# Robotic camera pedestal for studios

**Who and why**
- Public broadcasters and parliaments, which buy by tender, want one operator at a desk to run several cameras.
- Product: a rolling pedestal that raises and lowers a remote-controlled pan-tilt-zoom camera, camera included.

**Picture**
- Lens down to 1.25 m (seated eyeline) and up to 1.85 m (standing on a rostrum).
- Lift 1 m/s; pan and tilt 60 degrees/s.
- Pan 150 degrees and tilt 50 degrees each way.
- Carries 5 kg of accessories at the camera's seat, besides the camera.
- Reports all three positions for virtual sets; pan and tilt resolved to 0.01 degrees.
- On-air moves at 0.2 m/s under 35 dB(A) at 1 m.

**Place**
- Indoor studio. Stands without rocking on a floor 3 mm out of flat.
- Passes an 800 mm clear door, and pushes aside cables on the floor.
- At most 22 kg without accessories, for lifting onto a rostrum.

**Safety**
- Does not tip at 10 degrees (IEC 62368-1), lowered or raised.
- Holds its height when power fails.
- Emergency stop on the pedestal and from the desk.

**Connections**
- 220 V AC through IEC 60320 C14; 100 W mean.
- Ethernet on RJ45, RS-422, video on 75 ohm BNC.
- 15 V, 3 A outlet beside the camera.
- Camera held by a 3/8-16 UNC screw.

**Service**
- Tenders ask for ten years' upkeep: play in the lift and slack in its drive are taken up with hand tools, without dismantling the lift.

**Volume and cost**
- 150 pedestals a year.
- Factory cost at most EUR 4,000; tooling for the pedestal alone at most EUR 20,000.
- The camera's housings are shared with our stand-alone camera, 5,000 a year.

## Design

## What the eyelines ask of the lift

The lens must travel 600 mm from a low start. Camera and platform take 270 mm of the height, so at the brief's limit the platform's underside may stand no higher than 980 mm when lowered.

I estimate 5.3 kg for the inner stage with its head, and 1.8 kg for a middle stage that moves half as far. With 5 kg added, the lift holds 9.81 × (10.3 + 0.9) = 110 N. Stopping from 1 m/s at 3 m/s² takes 1²/(2 × 3) = 0.167 m.

| Choice | Option | Outcome |
|---|---|---|
| Column | One moving tube | Its lowest guide starts at 236 mm. With the outer rim at 970 mm and 149 mm of overlap, it travels 970 − 236 − 149 = 585 mm: too short |
| Column | **Two moving tubes** | 720 mm of travel; lens from 1,200 to 1,920 mm |
| Second stage's drive | Hollow second screw | A special part and more noise |
| Second stage's drive | **Wire ropes over sheaves** | Three bought ropes double the screw's travel |
| Dolly | Four castors | Tips later, but rocks on an uneven floor |
| Dolly | **Three castors** | Always stands on all its wheels, with a smaller base |

## Three tubes and the gaps between them

The square tubes measure 90, 65 and 40 mm with 3 mm walls. Each gap is 9.5 mm; the inner one takes the 7 and 8 mm wide sheaves. Fully raised, the guides still span 177 mm in the outer tube and 149 mm in the middle one.

Strength is not the limit. A sideways push at the lens of about 23 N tips the raised pedestal, even loaded and with its castors trailing outward. It bends the inner tube with 23 × 0.77 = 18 N m, or 18,000/5,100 = 3.5 MPa; 6063-T6 yields at 170 MPa or more. Stiffness and play matter more.

Each acetal guide therefore has fixed lands on two faces and two screw-set pads opposite. At 600 mm of lift every pad's screws face 3.6 mm key holes, so wear is taken up with the column standing.

Aluminium serves the mass limit: the three tubes weigh 3.4 kg, and the same tubes in steel would weigh 10 kg.

## One screw, doubled by rope

A 12 mm ball screw of 10 mm lead lifts the middle tube. Two ropes pull the inner tube up and one pulls it down, 20 mm for each turn. At 1 m/s the screw turns at 50 rev/s, or 3,000 rpm, which is the servo's rated speed through a 1:1 belt.

- **Torque:** 160 N at the head is 320 N at the nut. 320 × 0.010/(2π × 0.9) = 0.57 N m, against the motor's 0.64.
- **Peak:** 480 N is for starting and stopping. It puts 960 N on the two angular-contact screw bearings; their supplier must confirm it.
- **Ropes:** two 1.5 mm ropes share the peak, 240 N each, with their pretension on top. Breaking load and ten years' bending over 34 mm sheaves are not shown; if the ropes' maker cannot vouch for both, ropes and sheaves must grow.
- **Power failure:** holding 110 N takes 110 × 0.020/(2π) = 0.35 N m; the spring brake gives 1.3 N m.
- **Screw tip:** a bush runs in a tube on the nut carrier. Without it some 380 mm of screw would stand free when lowered, with a whirling speed close to the running speed.

Reed switches slow the head at least 170 mm before each end. Two more stop the drive, and polyurethane buffers back them. Whether 5 mm of give catches a loaded head at full speed, should the slowing fail, has to be worked out; if it does not, the buffers and their travel must grow.

## Turning the camera without winding its cables

Pan and tilt use the same drive: a 0.14 N m stepper, a 4:1 toothed belt and two 20 × 32 × 7 bearings round a hollow spindle. The wires pass through a 12 mm way, so limited travel with hard stops replaces slip rings.

The drive is rated at 0.28 N m. Taking 1.3 kg at 80 mm radius, reaching 60 degrees/s in 0.1 s needs 1.3 × 0.08² × 10.5 = 0.09 N m. A 0.6 kg barrel 20 mm out of balance needs 0.12 N m. An 18-bit ring encoder on each axis resolves 360/262,144 = 0.0014 degrees.

## A dolly that fits the door

The castor stems stand 300 mm from the dolly's centre. With pedals turned outward at their worst, the width is 2 × (260 + 130) = 780 mm. That leaves 10 mm a side in the door, so the legs cannot grow much.

The legs are 35 × 40 mm box sections, clamped between two plates. Sleeves inside them carry the bolts' clamping force, so the walls are not crushed. Guards reach down to 5 mm above the floor, and their slots set the height.

## Making 150 a year

The tooling limit rules out castings for column and foot. Only the cable guard gets its own mould: 450 a year are needed. The camera's mouldings share the stand-alone camera's volume.

| Pieces | Material | Process and what it asks |
|---|---|---|
| Column tubes, legs, side box | 6063-T6 | Sawn sections; holes drilled in jigs or milled |
| Deck, dolly and hub plates, discs | 6061-T6 | Laser-cut flat outlines; drilled, tapped and grooved as needed |
| Foot block, motor mount, nut carrier, rope yoke | 6061-T6 | Milled; rounded pocket corners |
| Drive box, socket panel, tray, brackets | 5052-H32 | Laser-cut and folded; inside radius of one thickness |
| Guides and pads | Acetal | Milled; lead-ins at the ends |
| Sheaves, bearing housings, spindles | 6061-T6 | Turned |
| Camera shells | PC-ABS | Moulded; 3 mm walls and draft |
| Cable guards | PA6-GF30 | Moulded; slides form the slotted walls |

Castors, screw, motors, bearings, belts, ropes, encoders, zoom block, supplies and servo drive are bought.

## Power and data through a moving column

One 24 V supply feeds only the servo drive; a second feeds the boards, camera and outlet. The lift cannot pull down the controls. Mains stays in the foot.

Two flat cables, 2 × 6 mm, climb inside the column over their own sheaves, bent at about nine times their thickness. A liner keeps them off the screw's steady tube. Above the column, two hollow riser posts take the leads to the platform. The boxes are plugged up in the open before they close.

With like plugs on the controller board, a swap of stop and network could put 24 V on the network. The board therefore has three kinds: two plugs for power, five for control and two for data. Each control plug has a different contact blanked off, so the stop's fits only its own place.

## Building and reaching it again

The stages are nested with finished ropes and cables laid into open slots. The outer tube goes over them, then the collars. Column, motor and electronics go on the deck; the dolly follows, then riser, platform and camera. The ropes' nuts are reached from below, through two holes beside the belt's cover.

## Check against the brief

| Target | Verdict |
|---|---|
| Lens 1.25 to 1.85 m | Met: 1.20 to 1.92 m |
| Lift 1 m/s with 5 kg | Met by calculation before friction: 110 N held, 160 N rated. The drag of guides, sheaves and cables must be measured against the 50 N left. The M4 accessory points are to be tested with 5 kg |
| Pan and tilt speed | Met by calculation: 60 degrees/s |
| Pan and tilt range | Met: 170 and 60 degrees each way |
| Position reports | Resolution met: 0.0014 degrees; accuracy to be tested. The lift's position is only a count of steps sent, so the servo drive's lead must also bring back its encoder signal. Rope stretch shifts the lift's zero with load, unseen by the reed switches; the controller needs a correction for it |
| 35 dB(A) | To be tested; belts and no fans serve it |
| No rocking | Met as drawn: three wheels. With four, the beam's stops must still allow for the floor's 3 mm |
| 800 mm door | Met: 780 mm at worst |
| Floor cables | To be tested |
| 22 kg | Met on estimate as drawn: 17.3 kg budgeted, though my sum by stages is 19 kg; to be weighed. The fourth castor, its beam and the screw's brake come on top |
| 10 degrees, lowered | Estimated 11 or more; to be tested |
| 10 degrees, raised | **Missed:** estimated 7 at worst with 5 kg |
| Holds without power | Met by calculation: 1.3 against 0.35 N m |
| Emergency stops | Met: button at 700 mm; the desk's loops join at the serial socket |
| Listed connections | Met |
| 100 W mean | To be tested; a full-speed lift draws about 245 W for under a second |
| Upkeep | Met for guide play; setting the ropes and the belt from below is to be tested |
| Cost and tooling | Not costed, so open: parts, assembly, the guard's mould and any dies for the sections must be priced against EUR 4,000 and 20,000 before release; sawn sections, shared shells and one drive for both head axes serve them |

The raised tipping angle is the price of three castors in an 800 mm door. Wheels trailing inward leave only 150 − 35 = 115 mm from the dolly's centre to the tipping edge. The pedestal must be wheeled lowered and used on level floors. A nudge can still topple it, so before release the dolly must get four castors, one pair on a pivoting beam with close stops, and stand at 10 degrees raised, with 5 kg. The added mass has to be worked out.

The brake acts through the lift belt, so the belt is changed only with the column down. Should the belt break with the column up, the head would drop unnoticed by the motor's encoder, so before release the screw needs a brake of its own that closes when the screw turns without the motor, and catches the loaded head. It must leave the ropes' nuts within reach; its sensor and torque have to be worked out. The model still has three castors and no brake on the screw. Without power the barrel may sink to its stop. The plugs of the platform and head boards are not drawn. On the platform board, too, the data and network plugs must differ from the rest, because a swap could put 24 V on the network.

design.py (build123d, millimetres) builds the pieces and their assembly, and ends with product, the parts list, where each made piece names the folder of its shop programs. Its other words: bodies: what moves as one, the first standing still; joins: how the copies of a body hold; joints: a tree, each at 0 in the pose drawn; stops: copies that meet at the end of a range; couples: gears, screws, belts and cables; cables: drawn only; order: each copy with the way it comes from, and how far; show: about six seconds of the product at work; yearly: how many are made in a year; spec: the ratings, loads, sizes and flows of such a product; drives: what moves each axis; tools: tool points with their payload. Part 1 of 5:

FILE: design.py
"""Robotic camera pedestal: a three-stage lifting column on a three-leg dolly, with a single-arm pan-tilt-zoom camera."""

import functools
import math
from collections import namedtuple

from build123d import *


STROKE = 720  # of the head seat; each stage goes half of it
OVERRUN, BUFFER_GIVE = 1, 5  # from the foot of the middle stage's travel to its buffers (the upper ones just touch), and how far they give before metal meets
ROPE_ROOM = 5  # the inner stage has this much left to its own buffers, for the ropes' tolerance and bedding
PAN_POSE, PAN_RANGE = -40, 170
TILT_POSE, TILT_RANGE = -12, 60  # lens up is positive; pan and tilt have hard stops 5 degrees past their ranges
SEAT_Z, LENS_Z = 930, 1200

DRAFT, RIB_DRAFT = 1, 0.6  # of mouldings

# ---------------------------------------------------------------- dolly
DOLLY_Y = -22  # the dolly's centre lies a little in front of the column, under the drive
LEG_ANGLES = (30, 150, 270)
CASTOR_ANGLES = (125, 212, 95)  # the way that each wheel trails
STEM_R = 300
LEG_W, LEG_H, LEG_WALL, LEG_CORNER = 35, 40, 2, 3
LEG_FROM, LEG_TO, LEG_Z = 48, 282, 125
LEG_BOLTS = (60, 128)  # from the dolly's centre
SLEEVE_D, SLEEVE_BORE, SLEEVE_L = 10, 7, LEG_H - 0.2  # carries a leg bolt's clamp once the leg is gripped
SERVICE_L, SERVICE_D, SERVICE_ANGLE, NUT_WAY = 76, 40, -36, 11.5  # the screw's pulley and the ropes' nuts are reached from below
PULLEY_WAY = 44  # under the motor's pulley: the belt goes in here
BELT_COVER, BELT_COVER_T, BELT_COVER_PITCH = (68, 50), 1.5, 54
END_OUT, END_PLUG, END_SCREW = 21, 26, 14  # block beyond the stem, plug in the leg, its screw from the leg's end
STEM_CAP_D, STEM_CAP_H = 26, 3
TAB_DEEP, TAB_W, TAB_H, TAB_EYE, TAB_CORNER = 16, 14, 66, 43, 2
TAB_SCREWS = (10, 30)
HUB_T, HUB_INRADIUS, HUB_TIP = 5, 100, 152
DOLLY_PLATE = (-131, 131, -180, 56)
PLATE_T = 10
DOLLY_PLATE_Z = LEG_Z + LEG_H
BASE_PLATE = (-115, 115, -178, 50)
BASE_PLATE_Z = DOLLY_PLATE_Z + PLATE_T
DECK_Z = BASE_PLATE_Z + PLATE_T  # everything in the foot stands on this face
BASE_BOLTS = [(x, y) for x in (-60, 60) for y in (-146, -26)]  # M8 on a 120 square, for dolly or ceiling
DECK_BOLTS, DECK_BOLT_RIB = [(x, -105) for x in (-97, 97)], 16

WHEEL_D, WHEEL_W, TRAIL = 100, 30, 35
FORK_INSIDE, FORK_T, CASTOR_HEAD_D = 36, 2.5, 44
PEDAL_PIVOT, PEDAL_TIP, PEDAL_SWING = (34, 111), 128, 4
GUARD_W, GUARD_WALL, GUARD_ENDS, GUARD_CORNER = 54, 3, (-27, 93), 10  # at the axle's height
GUARD_FOOT, GUARD_TOP = [(-23, 44), (-12, 34), (2, 14), (22, 5), (74, 5), (89, 20)], [(89, 66), (52, 112)]  # its edges, seen from the side
GUARD_SLOT, GUARD_DRAIN, GUARD_BACK_SLOT = (46, 88), (56, 15), 80

# ---------------------------------------------------------------- column
WALL, TUBE_CORNER = 3, 4
OUTER, MIDDLE, INNER = 90, 65, 40
OUTER_TOP = 779
MIDDLE_Z, MIDDLE_TOP = 236, 790
INNER_Z, INNER_TOP = 281, 819
SLIDE_PLAY, SEAT_PLAY = 0.6, 0.3  # across the flats: of a guide on its tube, which its pads take up; of a spigot or guide on its seat
GAP = (OUTER - MIDDLE) / 2 - WALL  # between two tubes
GUIDE_H, GUIDE_CORNER = 28, 4
PAD_FACES, LAND_FACES = (0, 90), (180, 270)  # screw-set pads at right and back hold each tube against its guides' lands at left and front
PAD_W, PAD_H, PAD_T, PAD_CORNER, PAD_PLAY, PAD_IN = 24, 10, 8, 3, 0.1, 8  # the last: its middle from a guide's end
PAD_SCREWS, PAD_SCREW_L, PAD_KEY_HOLE = (-7, 7), 8, 3.6
PAD_SET_AT = 600  # at this lift every pad's screws face a key hole, and are run in until the stage has no shake
BLOCK_CORNER, SPIGOT_CORNER, LEAD_IN = 3, 2, 0.6  # of what goes into a tube
OUTER_RIM_SCREWS, OUTER_RIM_Z = (-19, 19), 765
OUTER_COLLAR_Z = OUTER_TOP - OVERRUN - BUFFER_GIVE - GUIDE_H  # sunk, so that the middle tube's rim screws clear it on the buffers
MIDDLE_RIM_SCREWS, MIDDLE_RIM_Z = (-12, 12), 784
MIDDLE_COLLAR_Z = MIDDLE_TOP - GUIDE_H
OUTER_COLLAR_PAD, MIDDLE_COLLAR_PAD, INNER_GUIDE_PAD = (z + GUIDE_H - PAD_IN for z in (OUTER_COLLAR_Z, MIDDLE_COLLAR_Z, INNER_Z))
MIDDLE_GUIDE_PAD = MIDDLE_Z + PAD_IN
FACES = (0, 90, 180, 270)

FOOT_H, FOOT_BORE, TUNNEL_H, TUNNEL_W, TUNNEL_CORNER = 40, 19, 24, 62, 9  # foot block
FOOT_TOP = DECK_Z + FOOT_H
FOOT_BOLTS = [(x, y) for x in (-36.5, 36.5) for y in (-25, 25)]
FOOT_SCREW_FACES, FOOT_SCREW_Z = (0, 90, 180), (195, 219)
CABLE_SLOT_W, CABLE_SLOT_DEEP = 8, 11
CABLE_EXIT_D, CABLE_EXIT_SLOT = 10, 3  # keyholes, open to the outer tube's end, so that it goes down over the finished cables
RETAINER_D, RETAINER_T, RETAINER_PCD, RETAINER_GAP = 42, 3, 31, 0.2
BUFFERS, BUFFER_D = [(x, y) for x in (-36, 36) for y in (-36, 36)], 10

SCREW_D, LEAD, JOURNAL, LOCK_THREAD_L = 12, 10, 8, 5.5  # ball screw
Key = namedtuple("Key", "side length in_shaft in_hub at")
SCREW_KEY, MOTOR_KEY = Key(2, 10, 1.2, 1, 10), Key(5, 16, 3, 2.3, 9)  # DIN 6885 A; the last: its middle above the pulley's hub face
NUT_D, NUT_BODY, NUT_FLANGE_D, NUT_FLANGE_T, NUT_FLATS, NUT_PCD = 24, 20, 40, 10, 30, 32
CARRIER_Z, CARRIER_H, CARRIER_BOSS_D, CARRIER_BOSS_H = 247, 21, 26, 12
CARRIER_SCREW = (-9, 256.5)  # along each face, and height
TIP_BUSH_H = 12
THREAD_L = CARRIER_Z + NUT_BODY + STROKE // 2 + OVERRUN + BUFFER_GIVE + 2 - FOOT_TOP
STEADY_D, STEADY_WALL, STEADY_L = 20, 1.5, 390
LINER_D, LINER_WALL, LINER_Z, LINER_L = 25, 1, 294, 390  # keeps the cables in the inner tube off the steady tube

YOKE_T, YOKE_SPIGOT, YOKE_BORE, YOKE_BORE_H = 7, 28, 27, 17  # rope yoke under the inner tube
YOKE_Z = INNER_Z - YOKE_T
YOKE_SCREW = (-9.5, 288.5)
STRAND_OUT, STRAND_SIDE = 25, 18  # a strand's distance from the axis, and from the middle of its face
SHEAVE_D, SHEAVE_W, SHEAVE_ROOT, SHEAVE_GROOVE = 40, 7, 34, 4
CABLE_SHEAVE_W, CABLE_SHEAVE_ROOT, CABLE_SHEAVE_GROOVE = 8, 35, 6.4  # bends a flat cable round 9 times its thickness
KEEPER_GAP = 1  # between the sheaves' rims and the middle collar: too little for a rope or cable to leave its groove
SHEAVE_Z, RETURN_SHEAVE_Z, RETURN_SHEAVE_SIDE = MIDDLE_COLLAR_Z - KEEPER_GAP - SHEAVE_D // 2, 247, 19.25
PIN_D, PIN_SHOULDER, RETURN_SLOT_CORNER = 10, 2, 3.5
SMALL_CLIP, AXIS_CLIP = (7.6, 0.9), (19, 1.3)  # diameter and width of the DIN 471 grooves
STAGE_BUFFER_D, STAGE_BUFFER_H = 16, 8  # two in the outer tube stop the middle guide; two in the middle tube back up the return rope
OUTER_BUFFER_Z, STAGE_BUFFER_Z = (z + GUIDE_H + STROKE // 2 + STAGE_BUFFER_D // 2 for z in (MIDDLE_Z, INNER_Z + ROPE_ROOM))
ROPE_D, ROPE_SLOT = 1.5, 2.5  # a finished rope is hooked into open slots
COLUMN_CABLE_T, COLUMN_CABLE_W = 2, 6  # flat high-flex cable: three cores of 0.5 mm2 side by side, or four pairs
COUPLER_D, COUPLER_L, COUPLER_R, COUPLER_Z = 10, 45, 6.5, 735  # in-line plugs between the column's cables and the riser's
ROPE_R = (SHEAVE_ROOT + ROPE_D) / 2
ROPE_FACES, CABLE_FACES = (0, 180), (90, 270)
STOP_D, STOP_H = 4.5, 4  # swaged on a rope's end
CABLE_WINDOW = (8, 320, 16)  # in the inner tube: along the face, height, diameter
ANCHOR_SCREW = (19, 735)
ANCHOR_T, ANCHOR_W, ANCHOR_H, ANCHOR_Z = 8, 16, 14, 733
MAGNET_Y, MAGNET_Z, LIMIT_SIZE = 22, 256, (3, 6, 20)  # on the middle tube's right face; a reed switch
SLOW_ZONE, END_ZONE = 85, -5  # of the middle stage: 170 mm for the head, which stops from 1 m/s at 3 m/s2; a reed closes 5 before its middle
LIMIT_Z = sorted(z for zone in (END_ZONE, SLOW_ZONE) for z in (MAGNET_Z + zone, MAGNET_Z + STROKE // 2 - zone))
RAIL_T, RAIL_W, RAIL_Y, RAIL_Z, RAIL_L, RAIL_SCREW_Z = 2, 15, 24.5, 240, 440, (275, 660)  # carries the switches and the stop button's lead
LEAD_HOLE, LEAD_EXIT_Z = 14, 231  # passes the leads' plugs
STOP_Z, STOP_BOX, STOP_ROOM, STOP_WALL, STOP_SCREWS = 700, (36, 54, 40), (30, 32), 3, (-21.5, 21.5)  # on the column's back, at hand height

# ---------------------------------------------------------------- lift drive and boxes
Belt = namedtuple("Belt", "pitch teeth width first second centres back land tooth")
LIFT_BELT = Belt(3, 113, 9, 36, 36, 115.5, 0.85, 0.38, [(0.3, 1.15), (0.75, 0.75), (0.9, 0)])  # HTD 3M
HEAD_BELT = Belt(2, 110, 6, 80, 20, 56.8, 0.38, 0.25, [(0.2, 0.7), (0.48, 0.47), (0.6, 0)])  # GT2
MOTOR_Y = -LIFT_BELT.centres
MOTOR_SIDE, MOTOR_L, MOTOR_PILOT, MOTOR_PCD, MOTOR_SHAFT_D, MOTOR_SHAFT_L = 60, 98, 50, 70, 14, 30  # 60 mm servo flange
MOUNT_W, MOUNT_DEEP, MOUNT_H, MOUNT_CORNER = 66, 62, 32, 5
BELT_WAY, PULLEY_ROOM, BELT_NOTCH, BELT_NOTCH_CORNER = 41, 46, 48, 5  # the belt passes between a flange and its room's wall
PULLEY_Z, LIFT_HUB_H, LIFT_TEETH_H = 187, 7.5, 12.5
END_WASHER_T, END_THREAD = 2, 12  # under the motor's pulley
BOX = (-67, 67, -170, 45)
BOX_H, BOX_T = 107, 1.5
BOX_BLOCKS = (-157, 33)  # along each side wall
STRIP_T, STRIP_W, STRIP_L, STRIP_SCREW_Z = 6, 8, 60, (231, 261)  # backs the seam at each front corner
BLOCK_SIDE, BLOCK_L, BLOCK_HOLE = 14, 20, 5
CAP_W, CAP_DEEP, CAP_H, CAP_CORNER, CAP_WALL, CAP_EDGE = 126, 90, 30, 14, 3, 3
CAP_SCREWS = (108, 72)
SIDE_W, SIDE_L, SIDE_H, SIDE_WALL, SIDE_CORNER, SIDE_Y = 45, 120, 97, 2, 6, -31
SIDE_X = BOX[0] - SIDE_W / 2
SIDE_BLOCKS = (-68, -44)
PANEL_T, PANEL_RECESS, PANEL_WEB, PANEL_RELIEF = 1.5, 5.5, (-54, 22, 86), 1  # web from, to and depth
PANEL_TOP = DECK_Z + SIDE_H - PANEL_RECESS
PANEL_SOCKETS, PANEL_LAMP, PANEL_SCREWS = (-38, -6), 26, [(-15, y) for y in (-52, 17)]
WIRE_WINDOW = (7.5, 258, 28)  # between the two boxes: y, z, diameter
INLET_Z, INLET_CUT = 219, (27.5, 47.5)  # IEC 60320 C14 with fuse and switch
SUPPLY_AT, SUPPLY_H = (-36, -109, 245), 25.4  # the middle of its board's underside; it stands on edge beside the motor
SUPPLY_TERMINALS = [(20 + 6 * k, 24, 7) for k in range(2)] + [(-50, y, 7) for y in (0, 8, -8)]  # +, -, L, N, earth
CONTROL_SUPPLY_AT = (14, -55, 245)  # on edge between motor and column
CONTROL_TERMINALS = [(x, 24, 7) for x in (18, 24, -26, -20, -14)]  # likewise
CROSS_BRACKET, CROSS_LEG, CROSS_FOOT = (-40, 40), (10, 30), 18  # its bracket: from, to; the leg's edge and the arch's height over the belt
CROSS_SCREWS = [(x, -12) for x in (17, 33)]
BRACKET_T, BRACKET_W, BRACKET_H, BRACKET_FOOT, BRACKET_HOLE = 2, 14, 90, 12, 6
DRIVE_AT, DRIVE_SIZE, DRIVE_PITCH, DRIVE_EAR_T = (50, -106), (24, 60, 80), 70, 2
DRIVE_TERMINALS = [(-6, 7 * k - 24.5, 74) for k in range(8)]  # winding, encoder, brake, +, -, signals, resistor, resistor
RESISTOR_AT, RESISTOR_T, RESISTOR_LEADS = (56.5, 6), 5, [(x, -30, 2.5) for x in (-5, 5)]  # TO-247 case
EARTH_AT, SIDE_EARTH, BOX_EARTH, PANEL_EARTH = (-56, -8), (-2, 234), (-30, 204), (-22, 263)  # on the deck: x, y; on the walls: y, z
COLUMN_EARTH_Y, BOND_Z = 12, 196  # lugs on the column's and the motor mount's left faces

Board = namedtuple("Board", "w h inset")
BOARD_T, STANDOFF_H = 1.6, 8
CONTROLLER_BOARD, PLATFORM_BOARD, HEAD_BOARD = Board(72, 62, 4), Board(80, 52, 4), Board(96, 48, 4)
SUPPLY_BOARD = Board(101.6, 50.8, 3.175)  # the 4 x 2 inch standard outline
CONTROL_SUPPLY_BOARD = Board(76.2, 50.8, 3.175)  # the 3 x 2 inch standard outline
CONTROLLER_AT = (-16, 224)  # along the panel's web, and height
PLATFORM_BOARD_AT, HEAD_BOARD_AT = (-40, -57), (22, -55)
CONTROLLER_PLUGS = {"supply": (-19, -24), "column power": (-2, -24), "column data": (-30, -2), "drive": (30, -12), "stop": (14, -26), "limits": (30, 8), "lamp": (-22, 26), "network": (-8, 26), "serial": (16, 26)}
POWER_PLUGS, CONTROL_PLUGS, DATA_PLUGS = ("supply", "column power"), ("drive", "stop", "limits", "lamp", "serial"), ("column data", "network")  # three kinds, so that no 24 V lead fits a data header
BOARD_PLUG_H = 8  # mated
PLATFORM_PLUGS = {"column power": (-23, 19), "column data": (19, 20), "camera": (-2, 19), "network": (-34, 0), "outlet": (33, -8)}
HEAD_PLUGS = {"feed": (-41, 7), "lamp": (-21, -20), "pan encoder": (-21, 6), "pan motor": (32, 19),
              "zoom": (-26, 20), "tilt encoder": (-7, 20), "tilt motor": (12, 20)}

# ---------------------------------------------------------------- riser and platform
PLUG_FLANGE, PLUG_T, PLUG_SPIGOT, PLUG_BORE = 56, 8, 24, 22
PLUG_SCREWS = [(f, s, z) for f, z in ((0, 801), (90, 812)) for s in (-11, 11)]  # face, along it, height
DISC_SCREWS = 44
LOWER_DISC_D, LOWER_DISC_T, UPPER_DISC_D, UPPER_DISC_T = 150, 10, 160, 8
LOWER_DISC_Z = INNER_TOP + PLUG_T
POST_Z = LOWER_DISC_Z + LOWER_DISC_T
POST_D, POST_BORE, POST_R, POST_ANGLES = 14, 8, 63, (60, 180, 300)
POST_H = SEAT_Z - UPPER_DISC_T - POST_Z
POST_THREAD, POST_LOW, POST_HIGH, POST_RELIEF, POST_HOLE = 12, 6, 18, (10.6, 1.5), 12.2  # M12 x 1 studs
GROOVE, GROOVE_W = 4, 8  # cable ways under the lower disc
UPPER_DISC_SCREW_R, UPPER_DISC_SPARE = 68, 215  # the last: the angle of the accessory screw in its rim
PLATFORM_Y, TRAY_L, TRAY_DEEP, TRAY_H, TRAY_T = -20, 224, 200, 53, 2
TRAY_KNEE, TRAY_LEAN, TRAY_FLANGE = 24, 18, 36
END_PLATE_T, END_PLATE_LOW, END_PLATE_HOLES = 3, 6, [(39, z) for z in (31, 40)]
COVER_W, COVER_T, COVER_TOP = 28, 1.5, 51  # over the tray's corners
TRAY_BLOCK_Z, SOCKET_WAY, TRAY_SPARE_X = 35, 28, 57
CAMERA_KEY_HOLE = 16  # under the camera's screw
PLATFORM_NETWORK, PLATFORM_OUTLET = (-76, 950), (-84, 958)
LID = (-108, 108, -118, 68)
LID_T, LID_SKIN = 8, 3
LID_Z = SEAT_Z + TRAY_H
LID_SCREWS = [(x, y) for x in (-98, 98) for y in (-95, 55)]
CAMERA_PIN_Y, CAMERA_LEAD, CAMERA_PLUG_WAY = -14, (-45, -12), 26  # the camera lifts off with its plug, which is undone above the plate
CAMERA_THREAD, CAMERA_PITCH, CAMERA_SCREW_L, CAMERA_BUSH_D, CAMERA_BUSH_L = 9.525, 1.588, 15.9, 13, 8  # 3/8-16 UNC to ISO 1222

# ---------------------------------------------------------------- camera
CAMERA_Z, FLOOR_T = LID_Z + LID_T, 4
SHELL = 3
BASE_R, BASE_H, BASE_FRONT, BASE_BULGE = 86, 65, -82, 10
BASE_SEAM = 0.6  # depth of the seams at each end of its front
BASE_BOSSES, BASE_BOSS_Z = [(x, -22) for x in (-72, 72)] + [(x, 40) for x in (-58, 58)], 30
BASE_WINDOW, PANEL_FACE = (-77, -31, 59), -78  # for the connector panel: from, to, height; the panel's face
BASE_LENSES = [(52, 52, 12, 4), (72, 28, 8, 5)]  # recesses of the tally lamp and the remote's receiver: x, z, width, height
CONNECTOR_PANEL, CONNECTOR_FOOT, CONNECTOR_SCREWS = (-78, -27, 61), 30, [(x, -54) for x in (-70, -35)]
PANEL_RIB = (-70, -35, 56)  # backs the panel's top against a plug's push: from, to, lower edge
PAN_LUG, PAN_RIB_T = (77, 80, 12, 6), 3  # hard stop on the base: inner and outer radius, width, height; the turntable's rib
TILT_LUG, TILT_NOTCH = (24.2, 27.2, 10, 4.5), (29, 76.5)  # hard stop on the neck, likewise; radius and half angle of its way in the arm
VIDEO_SOCKETS, CAMERA_NETWORK, CAMERA_LAMP = [(-66, 46), (-66, 22)], (-44, 20), (-44, 48)
TABLE_Z = CAMERA_Z + FLOOR_T + BASE_H + 1
TABLE_R, TABLE_RIM, TABLE_H, TABLE_TOP_R = 85, 21, 35, 66
AXIS_H = LENS_Z - TABLE_Z
ARM_IN, ARM_SEAM, ARM_R, ARM_BLEND, SEAM_GAP = 56, 62, 45, 28, 0.5
ARM_COVER = [(ARM_SEAM, ARM_R), (86, 44.4), (108, 39), (114, 32)]  # x, radius about the tilt axis
ARM_FLARE = 30  # the arm leans out from the turntable's rim at this angle
NECK_R, NECK_END = 42, 55
BARREL = [(-55.5, 50, 50, -50), (-27, 51, 50, -56), (4, 51, 49, -64), (35, 47, 44, -66), (68, 33, 26, -49)]  # y, half width, top, bottom
BARREL_BACK, BARREL_BACK_R = 66, 90
BARREL_SCREWS = [(48, 6), (48, -30)]  # y, z
HOOD_R, HOOD_FRONT, HOOD_BACK, HOOD_FACE_R, WINDOW_D, WINDOW_T = 52, -85, -57, 46.5, 72, 2
SNAP_R, SNAP_Y, SNAP_BARB, SNAP_IN, SNAP_OUT = 48.9, -66.5, 0.6, 24, 40  # where the hood grips the barrel; the ramps' angles, on and off
FINGER_W, FINGER_SLIT, FINGER_ROOT = 8, 1.5, -57.5  # one sprung finger on each shell: the hood goes on with about 25 N and comes off with 45
ZOOM, ZOOM_FRONT = (50, 90, 60), -70
ZOOM_SCREWS = [(y, s * z) for y, z in ((-25, 17), (14, 26)) for s in (-1, 1)]
WELL_D, WELL_WALL, WELL_FLOOR = 6.4, 1.5, 2.5  # sunk screws of the mouldings

AXIS_PLATE, AXIS_PLATE_T = (-30, 78, -31, 31), 3  # pan and tilt share one drive
COVER_SCREWS = [(u, v) for u in (34, 56) for v in (-24, 24)]
AXIS_MOUNTS = [(-22, v) for v in (-22, 22)] + [(24, v) for v in (-26, 26)]
HOUSING_D, HOUSING_H, HOUSING_PCD = 46, 16, 39
SPINDLE_D, SPINDLE_BORE, SPINDLE_END, SPINDLE_FLANGE_D, SPINDLE_FLANGE_T, SPINDLE_PCD = 20, 13, -23.5, 44, 4, 34
SPINDLE_FACE, SPINDLE_PILOT = 28, 2  # the face lies so far from the back of the axis plate
STEPPER_SIDE, STEPPER_L, STEPPER_PITCH, STEPPER_PILOT, STEPPER_SHAFT = 42, 20, 31, 22, 5  # NEMA 17
RING_BACK, RING_BORE, HEAD_TEETH_H, HEAD_HUB_H = -5.5, 20.04, 9, 6
READER_T, READER_SCREWS = 3.2, [(-23, v) for v in (-10, 10)]
PILOT_HOLE = 2.5  # for a 2.9 thread-forming screw

UP, DOWN, RIGHT, LEFT, BACK, FRONT = (0, 0, 1), (0, 0, -1), (1, 0, 0), (-1, 0, 0), (0, 1, 0), (0, -1, 0)
LOW = (Align.CENTER, Align.CENTER, Align.MIN)
CUT = Mode.SUBTRACT
COARSE = {3: 0.5, 4: 0.7, 5: 0.8, 6: 1, 8: 1.25, 12: 1.75}
CLEARANCE = {3: 3.4, 4: 4.5, 5: 5.5, 6: 6.6, 8: 9}
CLINCH_HOLE, STUD_HOLE = {3: 4.2, 4: 5.4}, 4
BEARINGS = {"708": (8, 22, 7), "688": (8, 16, 5), "6804": (20, 32, 7)}


# ================================================================ features
def polar(r, angle):
    return (r * math.cos(math.radians(angle)), r * math.sin(math.radians(angle)))


def slope(angle):
    return math.tan(math.radians(angle))


def circle_of(pcd, count=4, start=45):
    return [polar(pcd / 2, start + k * 360 / count) for k in range(count)]


def grid(w, h, at=(0, 0)):
    return [(at[0] + i * w / 2, at[1] + j * h / 2) for i in (-1, 1) for j in (-1, 1)]


def on_face(face, out, side, z):
    """A point on the column's face that looks along the angle `face`."""
    return tuple(Vector(polar(out, face)) + Vector(polar(side, face + 90)) + Vector(0, 0, z))


def outward(face, sign=1):
    return (*polar(sign, face), 0)


def block(x0, x1, y0, y1, z0, z1, r=0, mode=Mode.ADD):
    """A box with upright corners of radius r."""
    with BuildSketch(Plane.XY.offset(z0)) as outline:
        with Locations(((x0 + x1) / 2, (y0 + y1) / 2)):
            RectangleRounded(x1 - x0, y1 - y0, r) if r else Rectangle(x1 - x0, y1 - y0)
    extrude(outline.sketch, z1 - z0, mode=mode)


def square(side, z0, z1, r=0, mode=Mode.ADD):
    block(-side / 2, side / 2, -side / 2, side / 2, z0, z1, r, mode)


def rod(at, along, d, length, mode=Mode.ADD):
    with Locations(Plane(at, z_dir=along)):
        Cylinder(d / 2, length, align=LOW, mode=mode)


def cone(at, along, d, length, draft=DRAFT):
    """A round boss or core that widens from d as it goes."""
    return Solid.make_cone(d / 2, d / 2 + length * slope(draft), length, Plane(at, z_dir=along))


def lathe(profile, mode=Mode.ADD):
    """Revolves (radius, z) corners about z."""
    with BuildSketch(Plane.XZ) as section:
        Polygon(*profile, align=None)
    revolve(section.sketch, Axis.Z, mode=mode)


def prism(plane, corners, depth, r=0, mode=Mode.ADD, both=False):
    with BuildSketch(plane) as outline:
        Polygon(*corners, align=None)
        if r:
            fillet(outline.vertices(), r)
    extrude(outline.sketch, depth, dir=plane.z_dir, both=both, mode=mode)


def notch(face, side, width, out, z0, z1, r=0):
    """An upright channel in a face of the column, from `out` outward."""
    with BuildSketch(Plane.XY.offset(z0).rotated((0, 0, face))) as outline:
        with Locations((out + 15, side)):
            RectangleRounded(30, width, r) if r else Rectangle(30, width)
    extrude(outline.sketch, z1 - z0, mode=CUT)


Bore = namedtuple("Bore", "at along d depth pitch sink blind", defaults=(0, 0, False))


def clear(at, along, size, depth):
    return Bore(at, along, CLEARANCE[size], depth)


def sunk(at, along, size, depth, below=0.1):
    """A clearance hole, countersunk so that an ISO 10642 head lies `below` the face."""
    return Bore(at, along, CLEARANCE[size], depth, sink=2.24 * size + 2 * below)


def tapped(at, along, size, depth, blind=False, pitch=None):
    return Bore(at, along, size, depth, pitch or COARSE[size], blind=blind)


def drilled_depth(hole):
    """A blind thread is drilled three pitches deeper than it is tapped."""
    return hole.depth + 3 * hole.pitch * hole.blind


def drill(holes):
    for hole in holes:
        r, core, deep = hole.d / 2, (hole.d - hole.pitch) / 2, drilled_depth(hole)
        mouth = [(hole.sink / 2, 0), (r, hole.sink / 2 - r)] if hole.sink else [(r, 0)]
        floor = [(core, hole.depth), (core, deep)] * bool(hole.pitch) + [(0, deep + 0.6 * core)] if hole.blind else [(0, deep)]
        section = Face(Wire.make_polygon([(x, 0, z) for x, z in [(0, 0), *mouth, (r, hole.depth), *floor]]))
        add(Plane(hole.at, z_dir=hole.along) * Solid.revolve(section, 360, Axis.Z), mode=CUT)


def folded(plane, line, thickness, start, end):
    """Sheet along a line of corners at mid-thickness, bent to an inside radius of one thickness."""
    with BuildSketch(plane.offset(start)) as section:
        with BuildLine():
            FilletPolyline(*line, radius=1.5 * thickness)
            offset(amount=thickness / 2, side=Side.BOTH, kind=Kind.ARC)
        make_face()
        for tip, inner in ((line[0], line[1]), (line[-1], line[-2])):  # square ends
            with Locations(Location(tip, math.degrees(math.atan2(tip[1] - inner[1], tip[0] - inner[0])))):
                Rectangle(thickness, 2 * thickness, align=(Align.MIN, Align.CENTER), mode=CUT)
    extrude(section.sketch, end - start, dir=plane.z_dir)


def tube(side, length):
    square(side, 0, length, TUBE_CORNER)
    square(side - 2 * WALL, 0, length, TUBE_CORNER - WALL, CUT)


def board_holes(board, at=(0, 0)):
    return grid(board.w - 2 * board.inset, board.h - 2 * board.inset, at)


# ================================================================ dolly
LEG_HOLES = [Bore((r - LEG_FROM, 0, z), way, SLEEVE_D + 0.2, LEG_WALL) for r in LEG_BOLTS for z, way in ((0, UP), (LEG_H, DOWN))]
LEG_HOLES += [clear((LEG_TO - LEG_FROM - END_SCREW, 0, 0), UP, 5, LEG_WALL)]


def make_leg():
    with BuildPart() as leg:
        with BuildSketch(Plane.YZ):
            with Locations((0, LEG_H / 2)):
                RectangleRounded(LEG_W, LEG_H, LEG_CORNER)
                RectangleRounded(LEG_W - 2 * LEG_WALL, LEG_H - 2 * LEG_WALL, LEG_CORNER - LEG_WALL, mode=CUT)
        extrude(amount=LEG_TO - LEG_FROM)
        drill(LEG_HOLES)
    return leg.part


def make_leg_sleeve():
    with BuildPart() as sleeve:
        rod((0, 0, 0), UP, SLEEVE_D, SLEEVE_L)
        rod((0, 0, 0), UP, SLEEVE_BORE, SLEEVE_L, CUT)
    return sleeve.part


END_IN = LEG_TO - STEM_R
PLUG_STEP = LEG_WALL + SEAT_PLAY / 2
LEG_END_HOLES = [tapped((0, 0, 0), UP, 12, 28, True), tapped((END_IN - END_SCREW, 0, PLUG_STEP), UP, 5, 12, True)]  # M12 castor stem
LEG_END_SIDE_HOLES = [tapped((END_OUT, 0, z), LEFT, 4, 10, True) for z in TAB_SCREWS]


def make_leg_end():
    with BuildPart() as end:
        with BuildSketch() as plan:
            with Locations(((END_IN + END_OUT) / 2, 0)):
                Rectangle(END_OUT - END_IN, LEG_W)
            fillet(plan.vertices().group_by(Axis.X)[-1], 10)
        extrude(amount=LEG_H)
        rod((0, 0, LEG_H), UP, STEM_CAP_D, STEM_CAP_H)
        with BuildSketch(Plane.YZ.offset(END_IN)):
            with Locations((0, LEG_H / 2)):
                RectangleRounded(LEG_W - 2 * PLUG_STEP, LEG_H - 2 * PLUG_STEP, 2)
        extrude(amount=-END_PLUG)
        chamfer(end.edges().group_by(Axis.X)[0], LEAD_IN)
        drill(LEG_END_HOLES + LEG_END_SIDE_HOLES)
    return end.part


TAB_HOLES = [sunk((TAB_DEEP / 2, 0, z), LEFT, 4, TAB_DEEP) for z in TAB_SCREWS] + [Bore((0, -TAB_W / 2, TAB_EYE), BACK, 4, TAB_W)]


def make_leg_tab():
    with BuildPart() as tab:
        block(-TAB_DEEP / 2, TAB_DEEP / 2, -TAB_W / 2, TAB_W / 2, 0, TAB_H, TAB_CORNER)
        drill(TAB_HOLES)
    return tab.part


LEG_BOLT_SPOTS = [polar(r, a) for a in LEG_ANGLES for r in LEG_BOLTS]
MOTOR_HOLES = circle_of(MOTOR_PCD)
ROPE_STUDS = [on_face(f, STRAND_OUT, -STRAND_SIDE, 0)[:2] for f in ROPE_FACES]
BELT_COVER_SCREWS = circle_of(BELT_COVER_PITCH, 2, SERVICE_ANGLE + 90)


def make_hub_plate():
    with BuildPart() as hub:
        with BuildSketch() as plan:
            RegularPolygon(HUB_INRADIUS, 3, major_radius=False, rotation=LEG_ANGLES[0])
            RegularPolygon(HUB_TIP, 3, major_radius=False, rotation=LEG_ANGLES[0] + 60, mode=Mode.INTERSECT)
            fillet(plan.vertices(), 8)
            with Locations([polar(66, a + 60) for a in LEG_ANGLES[1:]]):
                Circle(26, mode=CUT)
            with Locations([(x, y + MOTOR_Y - DOLLY_Y) for x, y in MOTOR_HOLES]):  # a key reaches the motor mount's screws
                Circle(6, mode=CUT)
            with Locations((0, -DOLLY_Y)):
                Circle(SERVICE_L / 2, mode=CUT)
        extrude(amount=HUB_T)
        drill([clear((x, y, 0), UP, 6, HUB_T) for x, y in LEG_BOLT_SPOTS])
    return hub.part


DOLLY_PLATE_HOLES = [tapped((x, y + DOLLY_Y, PLATE_T), DOWN, 6, PLATE_T) for x, y in LEG_BOLT_SPOTS] + [clear((x, y, 0), UP, 8, PLATE_T) for x, y in BASE_BOLTS]
DOLLY_PLATE_HOLES += [tapped((x, y, 0), UP, 4, PLATE_T) for x, y in BELT_COVER_SCREWS]
DOLLY_PLATE_HOLES += [tapped((x, y, PLATE_T), DOWN, 6, PLATE_T) for x, y in DECK_BOLTS]


def make_dolly_plate():
    with BuildPart() as plate:
        block(*DOLLY_PLATE, 0, PLATE_T, 8)
        for s in (-1, 1):  # windows under the base plate
            for y0, y1 in ((-168, DECK_BOLTS[0][1] - DECK_BOLT_RIB / 2), (DECK_BOLTS[0][1] + DECK_BOLT_RIB / 2, 14)):
                block(*sorted((s * 74, s * 108)), y0, y1, 0, PLATE_T, 8, CUT)
            block(*sorted((s * 12, s * 47)), -168, -40, 0, PLATE_T, 8, CUT)
        drill([Bore((0, 0, 0), UP, SERVICE_D, PLATE_T)] + [Bore((x, y, 0), UP, NUT_WAY, PLATE_T) for x, y in ROPE_STUDS])
        drill(DOLLY_PLATE_HOLES)
    return plate.part


def make_belt_cover():
    with BuildPart() as cover:
        with BuildSketch():
            SlotOverall(*BELT_COVER, rotation=SERVICE_ANGLE + 90)
        extrude(amount=BELT_COVER_T)
        drill([clear((x, y, 0), UP, 4, BELT_COVER_T) for x, y in BELT_COVER_SCREWS])
    return cover.part


def make_castor_head():
    with BuildPart() as head:
        lathe([(0, -10), (8, -10), (8, -8.1), (6, -8.1), (6, -5), (CASTOR_HEAD_D / 2, -5), (CASTOR_HEAD_D / 2, -2), (CASTOR_HEAD_D / 2 - 2, 0), (6, 0), (6, 24), (5, 25), (0, 25)])
    return head.part


AXLE = (TRAIL, WHEEL_D / 2)
GUARD_INSIDE, GUARD_OUTSIDE = GUARD_W / 2 - GUARD_WALL - 0.05, GUARD_W / 2 + 0.04  # where boss and washer meet its drafted wall


def make_castor_fork():
    crown, half = LEG_Z - 5.2, FORK_INSIDE / 2 + FORK_T
    with BuildPart() as fork:
        rod((0, 0, crown), DOWN, CASTOR_HEAD_D, FORK_T)
        block(-17, 26, -half, half, crown - FORK_T, crown)
        for s in (-1, 1):
            prism(Plane.XZ.offset(s * (half - FORK_T / 2)), [(-17, crown), (-17, 100), (TRAIL - 8, 38), (TRAIL + 12, 40), (TRAIL + 12, 108), (TRAIL + 2, crown)], FORK_T / 2, both=True)
            rod((AXLE[0], s * half, AXLE[1]), (0, s, 0), 16, GUARD_INSIDE - half)
        rod((AXLE[0], -half, AXLE[1]), BACK, 10, 2 * half)
        rod((PEDAL_PIVOT[0], -half, PEDAL_PIVOT[1]), BACK, 5, 2 * half)
        rod((0, 0, crown), DOWN, 12.2, FORK_T, CUT)
        for s in (-1, 1):  # the axle is tapped for the cable guard
            rod((AXLE[0], s * GUARD_INSIDE, AXLE[1]), (0, -s, 0), 6, 12, CUT)
    return fork.part


def make_castor_wheel():
    r, w, hub = WHEEL_D / 2, WHEEL_W / 2, FORK_INSIDE / 2 - 0.2
    with BuildPart() as wheel:
        lathe([(5.05, -hub), (11, -hub), (11, -6), (37, -6), (37, -w), (r, -w), (r, w), (37, w), (37, 6), (11, 6), (11, hub), (5.05, hub)])
        fillet(wheel.edges().filter_by(GeomType.CIRCLE).filter_by(lambda e: e.radius > r - 1), 8)
    return wheel.part


def make_castor_pedal():
    x, z = PEDAL_PIVOT
    with BuildPart() as pedal:
        prism(Plane.XZ, [(x, z - 4), (58, 97.5), (68, 90), (70, 92), (64, 108), (110, 112), (110, 117), (x, z + 5)], FORK_INSIDE / 2 - 0.2, both=True)
        rod((x, -FORK_INSIDE / 2 + 0.2, z), BACK, 11, FORK_INSIDE - 0.4)
        prism(Plane.XZ, [(108, 112), (PEDAL_TIP, 111), (PEDAL_TIP, 118), (110, 120)], 23, 1.5, both=True)
        rod((x, -FORK_INSIDE / 2, z), BACK, 5.1, FORK_INSIDE, CUT)
    return pedal.part


def guard_sleeve(inset):
    """Widens upward, so that it slides over the fork from below."""
    x0, x1 = GUARD_ENDS
    shrink = inset + AXLE[1] * slope(RIB_DRAFT)
    with BuildPart() as sleeve:
        with BuildSketch():
            with Locations(((x0 + x1) / 2, 0)):
                RectangleRounded(x1 - x0 - 2 * shrink, GUARD_W - 2 * shrink, GUARD_CORNER - shrink)
        extrude(amount=LEG_Z, taper=-RIB_DRAFT)
    return sleeve.part


def guard_side(foot=GUARD_FOOT):
    """What lies between its edges."""
    back, front = GUARD_ENDS[0] - 50, GUARD_ENDS[1] + 50
    with BuildPart() as side:
        prism(Plane.XZ, [(back, foot[0][1]), *foot, (front, foot[-1][1]), (front, GUARD_TOP[0][1]), *GUARD_TOP, (back, GUARD_TOP[-1][1])], 2 * GUARD_W, 4, both=True)
    return side.part


def guard_slots(way):
    """The slots in the wall that looks along `way`: they set its height, and drain it."""
    with BuildPart() as slots:
        if way == LEFT:
            with BuildSketch(Plane.YZ):
                with Locations((0, GUARD_BACK_SLOT)):
                    SlotOverall(34, 6, rotation=90)
        else:
            with BuildSketch(Plane.XZ):
                with Locations((TRAIL, sum(GUARD_SLOT) / 2)):
                    SlotOverall(GUARD_SLOT[1] - GUARD_SLOT[0], CLEARANCE[6], rotation=90)
                with Locations(GUARD_DRAIN):
                    SlotOverall(24, 5)
        extrude(amount=2 * GUARD_W, dir=way)
    return slots.part


def make_cable_guard():
    with BuildPart() as guard:
        add(guard_sleeve(0))
        add(guard_sleeve(GUARD_WALL), mode=CUT)
        add(guard_side(), mode=Mode.INTERSECT)
        for way in (FRONT, BACK, LEFT):
            add(guard_slots(way), mode=CUT)
    return guard.part


# ================================================================ foot
BLOCK_X = BOX[1] - BOX_T - BLOCK_SIDE / 2
SIDE_BLOCK_X = SIDE_X - SIDE_W / 2 + SIDE_WALL + BLOCK_SIDE / 2
DECK_BLOCKS = [(x, y) for x in (-BLOCK_X, BLOCK_X) for y in BOX_BLOCKS] + [(SIDE_BLOCK_X, y) for y in SIDE_BLOCKS]
BRACKETS = [(SUPPLY_AT[0] + STANDOFF_H, SUPPLY_AT[1] + s * (SUPPLY_BOARD.w / 2 - SUPPLY_BOARD.inset)) for s in (1, -1)]
SUPPLY_SCREWS = [(x + BRACKET_HOLE, y) for x, y in BRACKETS]
DRIVE_SCREWS = [(DRIVE_AT[0], DRIVE_AT[1] + s * DRIVE_PITCH / 2) for s in (-1, 1)]
CROSS_BRACKET_AT = (CONTROL_SUPPLY_AT[0], CONTROL_SUPPLY_AT[1] + STANDOFF_H)
DECK_SCREWS = [(x, y - BLOCK_HOLE) for x, y in DECK_BLOCKS] + [(CROSS_BRACKET_AT[0] + x, CROSS_BRACKET_AT[1] + y) for x, y in CROSS_SCREWS]
PANEL_PILLARS = [(SIDE_X + x, SIDE_Y + y) for x, y in PANEL_SCREWS]
BASE_PLATE_HOLES = [sunk((x, y, 0), UP, 6, PLATE_T) for x, y in FOOT_BOLTS] + [sunk((x, y, 0), UP, 4, PLATE_T) for x, y in DECK_SCREWS]
BASE_PLATE_HOLES += [tapped((x, y, 0), UP, 8, PLATE_T) for x, y in BASE_BOLTS] + [tapped((*RESISTOR_AT, 0), UP, 3, PLATE_T)]
BASE_PLATE_HOLES += [tapped((x, y, 0), UP, 4, PLATE_T) for x, y in [EARTH_AT] + SUPPLY_SCREWS + DRIVE_SCREWS + PANEL_PILLARS] + [clear((x, y, 0), UP, 6, PLATE_T) for x, y in DECK_BOLTS]


def make_base_plate():
    with BuildPart() as plate:
        block(*BASE_PLATE, 0, PLATE_T, 3)
        with BuildSketch():
            with Locations([(x, y + MOTOR_Y) for x, y in MOTOR_HOLES]):  # the belt is tightened along these
                SlotOverall(12, 7.5, rotation=90)
            SlotOverall(SERVICE_L, SERVICE_D, rotation=SERVICE_ANGLE)
            with Locations((0, MOTOR_Y)):
                Circle(PULLEY_WAY / 2)
        extrude(amount=PLATE_T, mode=CUT)
        drill(BASE_PLATE_HOLES)
    return plate.part


FOOT_SIDE = OUTER - 2 * WALL - SEAT_PLAY
FOOT_TOP_HOLES = [tapped((x, y, FOOT_H - RETAINER_GAP), DOWN, 3, 9, True) for x, y in circle_of(RETAINER_PCD, start=0)]
FOOT_TOP_HOLES += [clear((x, y, FOOT_H), DOWN, 4, FOOT_H - TUNNEL_H) for x, y in ROPE_STUDS]
FOOT_UNDER_HOLES = [tapped((x, y, 0), UP, 6, 12, True) for x, y in FOOT_BOLTS]
FOOT_WALL = (FOOT_SIDE - TUNNEL_W) / 2
FOOT_SIDE_HOLES = [tapped(on_face(f, FOOT_SIDE / 2, 0, FOOT_SCREW_Z[0] - DECK_Z), outward(f, -1), 5, FOOT_WALL) for f in FOOT_SCREW_FACES]
FOOT_SIDE_HOLES += [tapped(on_face(f, FOOT_SIDE / 2, 0, FOOT_SCREW_Z[1] - DECK_Z), outward(f, -1), 5, FOOT_SIDE / 2 - STRAND_OUT - CABLE_SLOT_W / 2, f not in CABLE_FACES) for f in FOOT_SCREW_FACES]
CABLE_DROPS = [on_face(f, STRAND_OUT, -STRAND_SIDE, 0)[:2] for f in CABLE_FACES]
FOOT_EARTH_HOLE = tapped((-FOOT_SIDE / 2, COLUMN_EARTH_Y, BOND_Z - DECK_Z), RIGHT, 4, FOOT_WALL)
STUD_BAY = ROPE_STUDS[1]  # the slot opens round the stud that stands beside it
FOOT_SEAT = 2 * BEARINGS["708"][2]


def make_foot_block():
    with BuildPart() as foot:
        square(FOOT_SIDE, 0, FOOT_H, BLOCK_CORNER)
        chamfer(foot.edges().group_by(Axis.Z)[-1], LEAD_IN)
        block(-TUNNEL_W / 2, TUNNEL_W / 2, -OUTER, TUNNEL_W / 2, 0, TUNNEL_H, TUNNEL_CORNER, CUT)
        bed, seat = FOOT_H - RETAINER_GAP, BEARINGS["708"][1] / 2  # the retainer bears on the bearings, not on its bed
        rod((0, 0, bed), UP, RETAINER_D + 1, RETAINER_GAP, CUT)
        lathe([(0, TUNNEL_H), (FOOT_BORE / 2, TUNNEL_H), (FOOT_BORE / 2, FOOT_H - FOOT_SEAT), (seat, FOOT_H - FOOT_SEAT), (seat, bed - 0.4), (seat + 0.4, bed), (0, bed)], CUT)
        for x, y in CABLE_DROPS:
            block(-OUTER, x + 4, y - CABLE_SLOT_W / 2, y + CABLE_SLOT_W / 2, FOOT_H - CABLE_SLOT_DEEP, FOOT_H, 3.9, CUT)
        x, y = STUD_BAY
        block(x - CABLE_SLOT_W / 2, x + CABLE_SLOT_W / 2, y - CABLE_SLOT_W / 2, STRAND_OUT + CABLE_SLOT_W / 2, FOOT_H - CABLE_SLOT_DEEP, FOOT_H, 3.9, CUT)
        drill(FOOT_TOP_HOLES + FOOT_UNDER_HOLES + FOOT_SIDE_HOLES + [FOOT_EARTH_HOLE])
    return foot.part


RETAINER_HOLES = [sunk((x, y, RETAINER_T), DOWN, 3, RETAINER_T) for x, y in circle_of(RETAINER_PCD, start=0)]


def make_bearing_retainer():
    with BuildPart() as retainer:
        lathe([(9, 0), (RETAINER_D / 2, 0), (RETAINER_D / 2, RETAINER_T), (9, RETAINER_T)])
        drill(RETAINER_HOLES)
    return retainer.part


MOUNT_HOLES = [tapped((x, y, z), way, 5, 14, True) for x, y in MOTOR_HOLES for z, way in ((0, UP), (MOUNT_H, DOWN))]
MOUNT_EARTH_HOLE = tapped((-MOUNT_W / 2, 0, BOND_Z - DECK_Z), RIGHT, 4, (MOUNT_W - PULLEY_ROOM) / 2 + 0.5)


def make_motor_mount():
    with BuildPart() as mount:
        block(-MOUNT_W / 2, MOUNT_W / 2, -MOUNT_DEEP / 2, MOUNT_DEEP / 2, 0, MOUNT_H, MOUNT_CORNER)
        block(-BELT_WAY / 2, BELT_WAY / 2, 0, MOUNT_DEEP, 0, TUNNEL_H, 0, CUT)
        rod((0, 0, 0), UP, PULLEY_ROOM, TUNNEL_H, CUT)
        lathe([(0, TUNNEL_H), (MOTOR_PILOT / 2 + 0.05, TUNNEL_H), (MOTOR_PILOT / 2 + 0.05, MOUNT_H - 0.4), (MOTOR_PILOT / 2 + 0.45, MOUNT_H), (0, MOUNT_H)], CUT)
        drill(MOUNT_HOLES + [MOUNT_EARTH_HOLE])
    return mount.part


BLOCK_HOLES = [tapped((-BLOCK_SIDE / 2, BLOCK_HOLE, 0), RIGHT, 4, BLOCK_SIDE), tapped((0, -BLOCK_HOLE, -BLOCK_SIDE / 2), UP, 4, BLOCK_SIDE)]


def make_corner_block():
    with BuildPart() as corner:
        Box(BLOCK_SIDE, BLOCK_L, BLOCK_SIDE)
        drill(BLOCK_HOLES)
    return corner.part


BRACKET_HOLES = [clear((BRACKET_HOLE, 0, 0), UP, 4, BRACKET_T)]


def make_supply_bracket():
    t, rows = BRACKET_T, board_holes(SUPPLY_BOARD)[:2]
    with BuildPart() as bracket:
        folded(Plane.XZ, [(-t / 2, BRACKET_H), (-t / 2, t / 2), (BRACKET_FOOT, t / 2)], t, -BRACKET_W / 2, BRACKET_W / 2)
        drill([Bore((0, 0, SUPPLY_AT[2] - DECK_Z + z), LEFT, CLINCH_HOLE[3], t) for _, z in rows] + BRACKET_HOLES)
    return bracket.part


def make_cross_bracket():
    t, (x0, x1), (leg, arch) = BRACKET_T, CROSS_BRACKET, CROSS_LEG
    with BuildPart() as bracket:
        folded(Plane.YZ, [(-t / 2, BRACKET_H), (-t / 2, t / 2), (-CROSS_FOOT, t / 2)], t, x0, x1)
        prism(Plane.XZ, [(x0 - 10, -10), (leg, -10), (leg, arch), (x0 - 10, arch)], 2 * CROSS_FOOT, 4, CUT, both=True)
        drill([Bore((x, 0, z), FRONT, CLINCH_HOLE[3], t) for x, z in board_holes(CONTROL_SUPPLY_BOARD, (0, CONTROL_SUPPLY_AT[2] - DECK_Z))])
        drill([Bore((x, y, 0), UP, CLINCH_HOLE[4], t) for x, y in CROSS_SCREWS])
    return bracket.part


STRIP_Y, STRIP_Z = BOX[2] + BOX_T + STRIP_W / 2, sum(STRIP_SCREW_Z) / 2

STRIP_HOLES = [tapped((-STRIP_T / 2, 0, z - STRIP_Z), RIGHT, 3, STRIP_T) for z in STRIP_SCREW_Z]


def make_seam_strip():
    with BuildPart() as strip:
        Box(STRIP_T, STRIP_W, STRIP_L)
        drill(STRIP_HOLES)
    return strip.part


STOP_BOX_HOLES = [clear((0, y, STOP_BOX[2]), DOWN, 4, STOP_BOX[2]) for y in STOP_SCREWS]
STOP_BOX_CORNER, STOP_ROOM_CORNER, SOCKET_HOLE = 4, 7, 16.2


def make_stop_housing():
    w, h, deep = STOP_BOX
    with BuildPart() as housing:
        block(-w / 2, w / 2, -h / 2, h / 2, 0, deep, STOP_BOX_CORNER)
        chamfer(housing.edges().group_by(Axis.Z)[-1], LEAD_IN)
        block(-STOP_ROOM[0] / 2, STOP_ROOM[0] / 2, -STOP_ROOM[1] / 2, STOP_ROOM[1] / 2, 0, deep - STOP_WALL, STOP_ROOM_CORNER, CUT)
        rod((0, 0, deep), DOWN, SOCKET_HOLE, STOP_WALL, CUT)
        drill(STOP_BOX_HOLES)
    return housing.part


COLUMN_NOTCH = OUTER / 2 + 0.5


def make_drive_box():
    x0, x1, y0, y1 = BOX
    t, top, bend = BOX_T, BOX_H - BOX_T / 2, 2 * BOX_T
    with BuildPart() as box:
        folded(Plane.XZ, [(x0 + t / 2, 0), (x0 + t / 2, top), (x1 - t / 2, top), (x1 - t / 2, 0)], t, -y1 + bend, -y0 - bend)
        folded(Plane.YZ, [(y0 + t / 2, 0), (y0 + t / 2, top), (y1 - t / 2, top), (y1 - t / 2, 0)], t, x0 + bend, x1 - bend)
        for x, y in ((x0, y0), (x1 - t, y0)):  # the walls reach past the bends and close the corners
            block(x, x + t, y0 + t + 0.5, y1 - t - 0.5, 0, BOX_H - bend - t)
        for y in (y0, y1 - t):
            block(x0, x1, y, y + t, 0, BOX_H - bend - t)
        block(-COLUMN_NOTCH, COLUMN_NOTCH, -COLUMN_NOTCH, y1 + 10, 0, BOX_H, TUBE_CORNER, CUT)
        block(-40, 40, MOTOR_Y - 33, MOTOR_Y + 33, top - t, BOX_H, 4, CUT)  # the motor's tail stands in the cap
        drill([clear((x, y, BOX_H), DOWN, 3, t) for x, y in grid(*CAP_SCREWS, (0, MOTOR_Y))])
        drill([clear((x, y + BLOCK_HOLE, BLOCK_SIDE / 2), (-x / x1, 0, 0), 4, t) for x in (x0, x1) for y in BOX_BLOCKS])
        drill([clear((x, STRIP_Y, z - DECK_Z), (-x / x1, 0, 0), 3, t) for x in (x0, x1) for z in STRIP_SCREW_Z])
        with BuildSketch(Plane.YZ.offset(x1)):
            with Locations((-118, 58), (-8, 58)):
                with GridLocations(9, 0, 7, 1):
                    SlotOverall(56, 3, rotation=90)
        extrude(amount=-t, mode=CUT)
        with BuildSketch(Plane.YZ.offset(x0)):  # open below, so that the box lifts off the wiring
            y, z, d = WIRE_WINDOW
            with Locations((y, 0)):
                SlotCenterToCenter(2 * (z - DECK_Z), d + 3, rotation=90)
            with Locations((BOX_EARTH[0], BOX_EARTH[1] - DECK_Z)):
                Circle(STUD_HOLE / 2)
        extrude(amount=t, mode=CUT)
    return box.part


CAP_HOLES = [tapped((x, y, 0), UP, 3, 8, True) for x, y in grid(*CAP_SCREWS)]


def make_motor_cap():
    with BuildPart() as cap:
        block(-CAP_W / 2, CAP_W / 2, -CAP_DEEP / 2, CAP_DEEP / 2, 0, CAP_H, CAP_CORNER)
        fillet(cap.edges().group_by(Axis.Z)[-1], CAP_EDGE)
        with BuildSketch() as room:
            Rectangle(CAP_W - 2 * CAP_WALL, CAP_SCREWS[1] - 11)
            Rectangle(CAP_SCREWS[0] - 11, CAP_DEEP - 2 * CAP_WALL)
            fillet(room.vertices().filter_by(lambda v: abs(v.X) > CAP_W / 2 - 4 or abs(v.Y) > CAP_DEEP / 2 - 4), 7)
            fillet(room.vertices().sort_by(lambda v: abs(abs(v.X) - CAP_SCREWS[0] / 2 + 5.5) + abs(abs(v.Y) - CAP_SCREWS[1] / 2 + 5.5))[:4], 4)
        extrude(amount=CAP_H - CAP_WALL, mode=CUT)
        drill(CAP_HOLES)
    return cap.part


SIDE_BOX_HOLES = [clear((-SIDE_W / 2, y + BLOCK_HOLE - SIDE_Y, BLOCK_SIDE / 2), RIGHT, 4, SIDE_WALL) for y in SIDE_BLOCKS]
SIDE_BOX_HOLES += [Bore((SIDE_W / 2, SIDE_EARTH[0] - SIDE_Y, SIDE_EARTH[1] - DECK_Z), LEFT, STUD_HOLE, SIDE_WALL)]


def make_side_box():
    with BuildPart() as box:
        block(-SIDE_W / 2, SIDE_W / 2, -SIDE_L / 2, SIDE_L / 2, 0, SIDE_H, SIDE_CORNER)
        block(SIDE_WALL - SIDE_W / 2, SIDE_W / 2 - SIDE_WALL, SIDE_WALL - SIDE_L / 2, SIDE_L / 2 - SIDE_WALL, 0, SIDE_H, SIDE_CORNER - SIDE_WALL, CUT)
        rod((SIDE_W / 2, WIRE_WINDOW[0] - SIDE_Y, WIRE_WINDOW[1] - DECK_Z), LEFT, WIRE_WINDOW[2], SIDE_WALL, CUT)
        with BuildSketch(Plane.XZ.offset(-SIDE_L / 2)):
            with Locations((0, INLET_Z - DECK_Z)):
                RectangleRounded(*INLET_CUT, 2)
        extrude(amount=SIDE_WALL, mode=CUT)
        drill(SIDE_BOX_HOLES)
    return box.part


PANEL_EDGE = SIDE_W / 2 - SIDE_WALL
LAMP_HOLE, LAMP_L = 8.2, 18


def make_socket_panel():
    t, half, (y0, y1, deep) = PANEL_T, SIDE_L / 2 - SIDE_WALL - 0.4, PANEL_WEB
    with BuildPart() as panel:
        block(0.4 - PANEL_EDGE, PANEL_EDGE - 0.4, -half, half, -t, 0, 4)
        block(PANEL_EDGE - 2 * t, PANEL_EDGE, -half, y1 + PANEL_RELIEF, -t, 0, 0, CUT)
        folded(Plane.XZ, [(0, -t / 2), (PANEL_EDGE - t / 2, -t / 2), (PANEL_EDGE - t / 2, -deep)], t, -y1, -y0)
        drill([Bore((0, y, 0), DOWN, SOCKET_HOLE, t) for y in PANEL_SOCKETS] + [Bore((0, PANEL_LAMP, 0), DOWN, LAMP_HOLE, t)])
        drill([clear((x, y, 0), DOWN, 4, t) for x, y in PANEL_SCREWS])
        drill([Bore((PANEL_EDGE, y, z - PANEL_TOP), LEFT, CLINCH_HOLE[3], t) for y, z in board_holes(CONTROLLER_BOARD, CONTROLLER_AT)])
        drill([Bore((PANEL_EDGE, PANEL_EARTH[0], PANEL_EARTH[1] - PANEL_TOP), LEFT, STUD_HOLE, t)])
    return panel.part


# ================================================================ column
def wall_hole(side, face, along, z, size, kind=clear, depth=WALL, **more):
    return kind(on_face(face, side / 2, along, z), outward(face, -1), size, depth, **more)


def key_holes(side, *heights):
    return [wall_hole(side, f, s, z, PAD_KEY_HOLE, Bore) for z in heights for f in PAD_FACES for s in PAD_SCREWS]


CABLE_EXIT_Z = FOOT_TOP - CABLE_SLOT_DEEP + 2
OUTER_RIM_HOLES = [wall_hole(OUTER, f, s, OUTER_RIM_Z - DECK_Z, 4) for f in LAND_FACES for s in OUTER_RIM_SCREWS]
OUTER_BUFFER_HOLES = [wall_hole(OUTER, f, 0, OUTER_BUFFER_Z - DECK_Z, 4, sunk, below=0.2) for f in PAD_FACES]
RAIL_SCREW_HOLES = [wall_hole(OUTER, 0, RAIL_Y, z - DECK_Z, 3) for z in RAIL_SCREW_Z]
LEAD_HOLES = [wall_hole(OUTER, f, s, z - DECK_Z, LEAD_HOLE, Bore) for f, s, z in ((0, RAIL_Y, LEAD_EXIT_Z), (90, 0, STOP_Z))]
CABLE_EXITS = [wall_hole(OUTER, 180, -y, CABLE_EXIT_Z - DECK_Z, CABLE_EXIT_D, Bore) for x, y in CABLE_DROPS]
OUTER_TUBE_HOLES = OUTER_RIM_HOLES + OUTER_BUFFER_HOLES + RAIL_SCREW_HOLES + LEAD_HOLES + key_holes(OUTER, OUTER_COLLAR_PAD - DECK_Z, MIDDLE_GUIDE_PAD + PAD_SET_AT // 2 - DECK_Z)
OUTER_TUBE_HOLES += [wall_hole(OUTER, f, 0, z - DECK_Z, 5) for f in FOOT_SCREW_FACES for z in FOOT_SCREW_Z]
OUTER_TUBE_HOLES += [wall_hole(OUTER, 180, -y, z - DECK_Z, 4) for y, z in (ANCHOR_SCREW, (COLUMN_EARTH_Y, BOND_Z))]
OUTER_TUBE_HOLES += [wall_hole(OUTER, 90, 0, STOP_Z + up - DECK_Z, 4, tapped) for up in STOP_SCREWS]


def make_outer_tube():
    with BuildPart() as outer:
        tube(OUTER, OUTER_TOP - DECK_Z)
        with BuildSketch(Plane.XZ.offset(OUTER / 2)):  # the belt's way in
            RectangleRounded(BELT_NOTCH, 2 * TUNNEL_H, BELT_NOTCH_CORNER)
        extrude(amount=-WALL, mode=CUT)
        for x, y in CABLE_DROPS:
            block(-OUTER / 2, WALL - OUTER / 2, y - CABLE_EXIT_SLOT / 2, y + CABLE_EXIT_SLOT / 2, 0, CABLE_EXIT_Z - DECK_Z, 0, CUT)
        drill(OUTER_TUBE_HOLES + CABLE_EXITS)
    return outer.part


RAIL_HOLES = [tapped((RAIL_T / 2, 0, z - RAIL_Z), LEFT, 3, RAIL_T) for z in RAIL_SCREW_Z]


def make_switch_rail():
    with BuildPart() as rail:
        Box(RAIL_T, RAIL_W, RAIL_L, align=LOW)
        drill(RAIL_HOLES)
    return rail.part
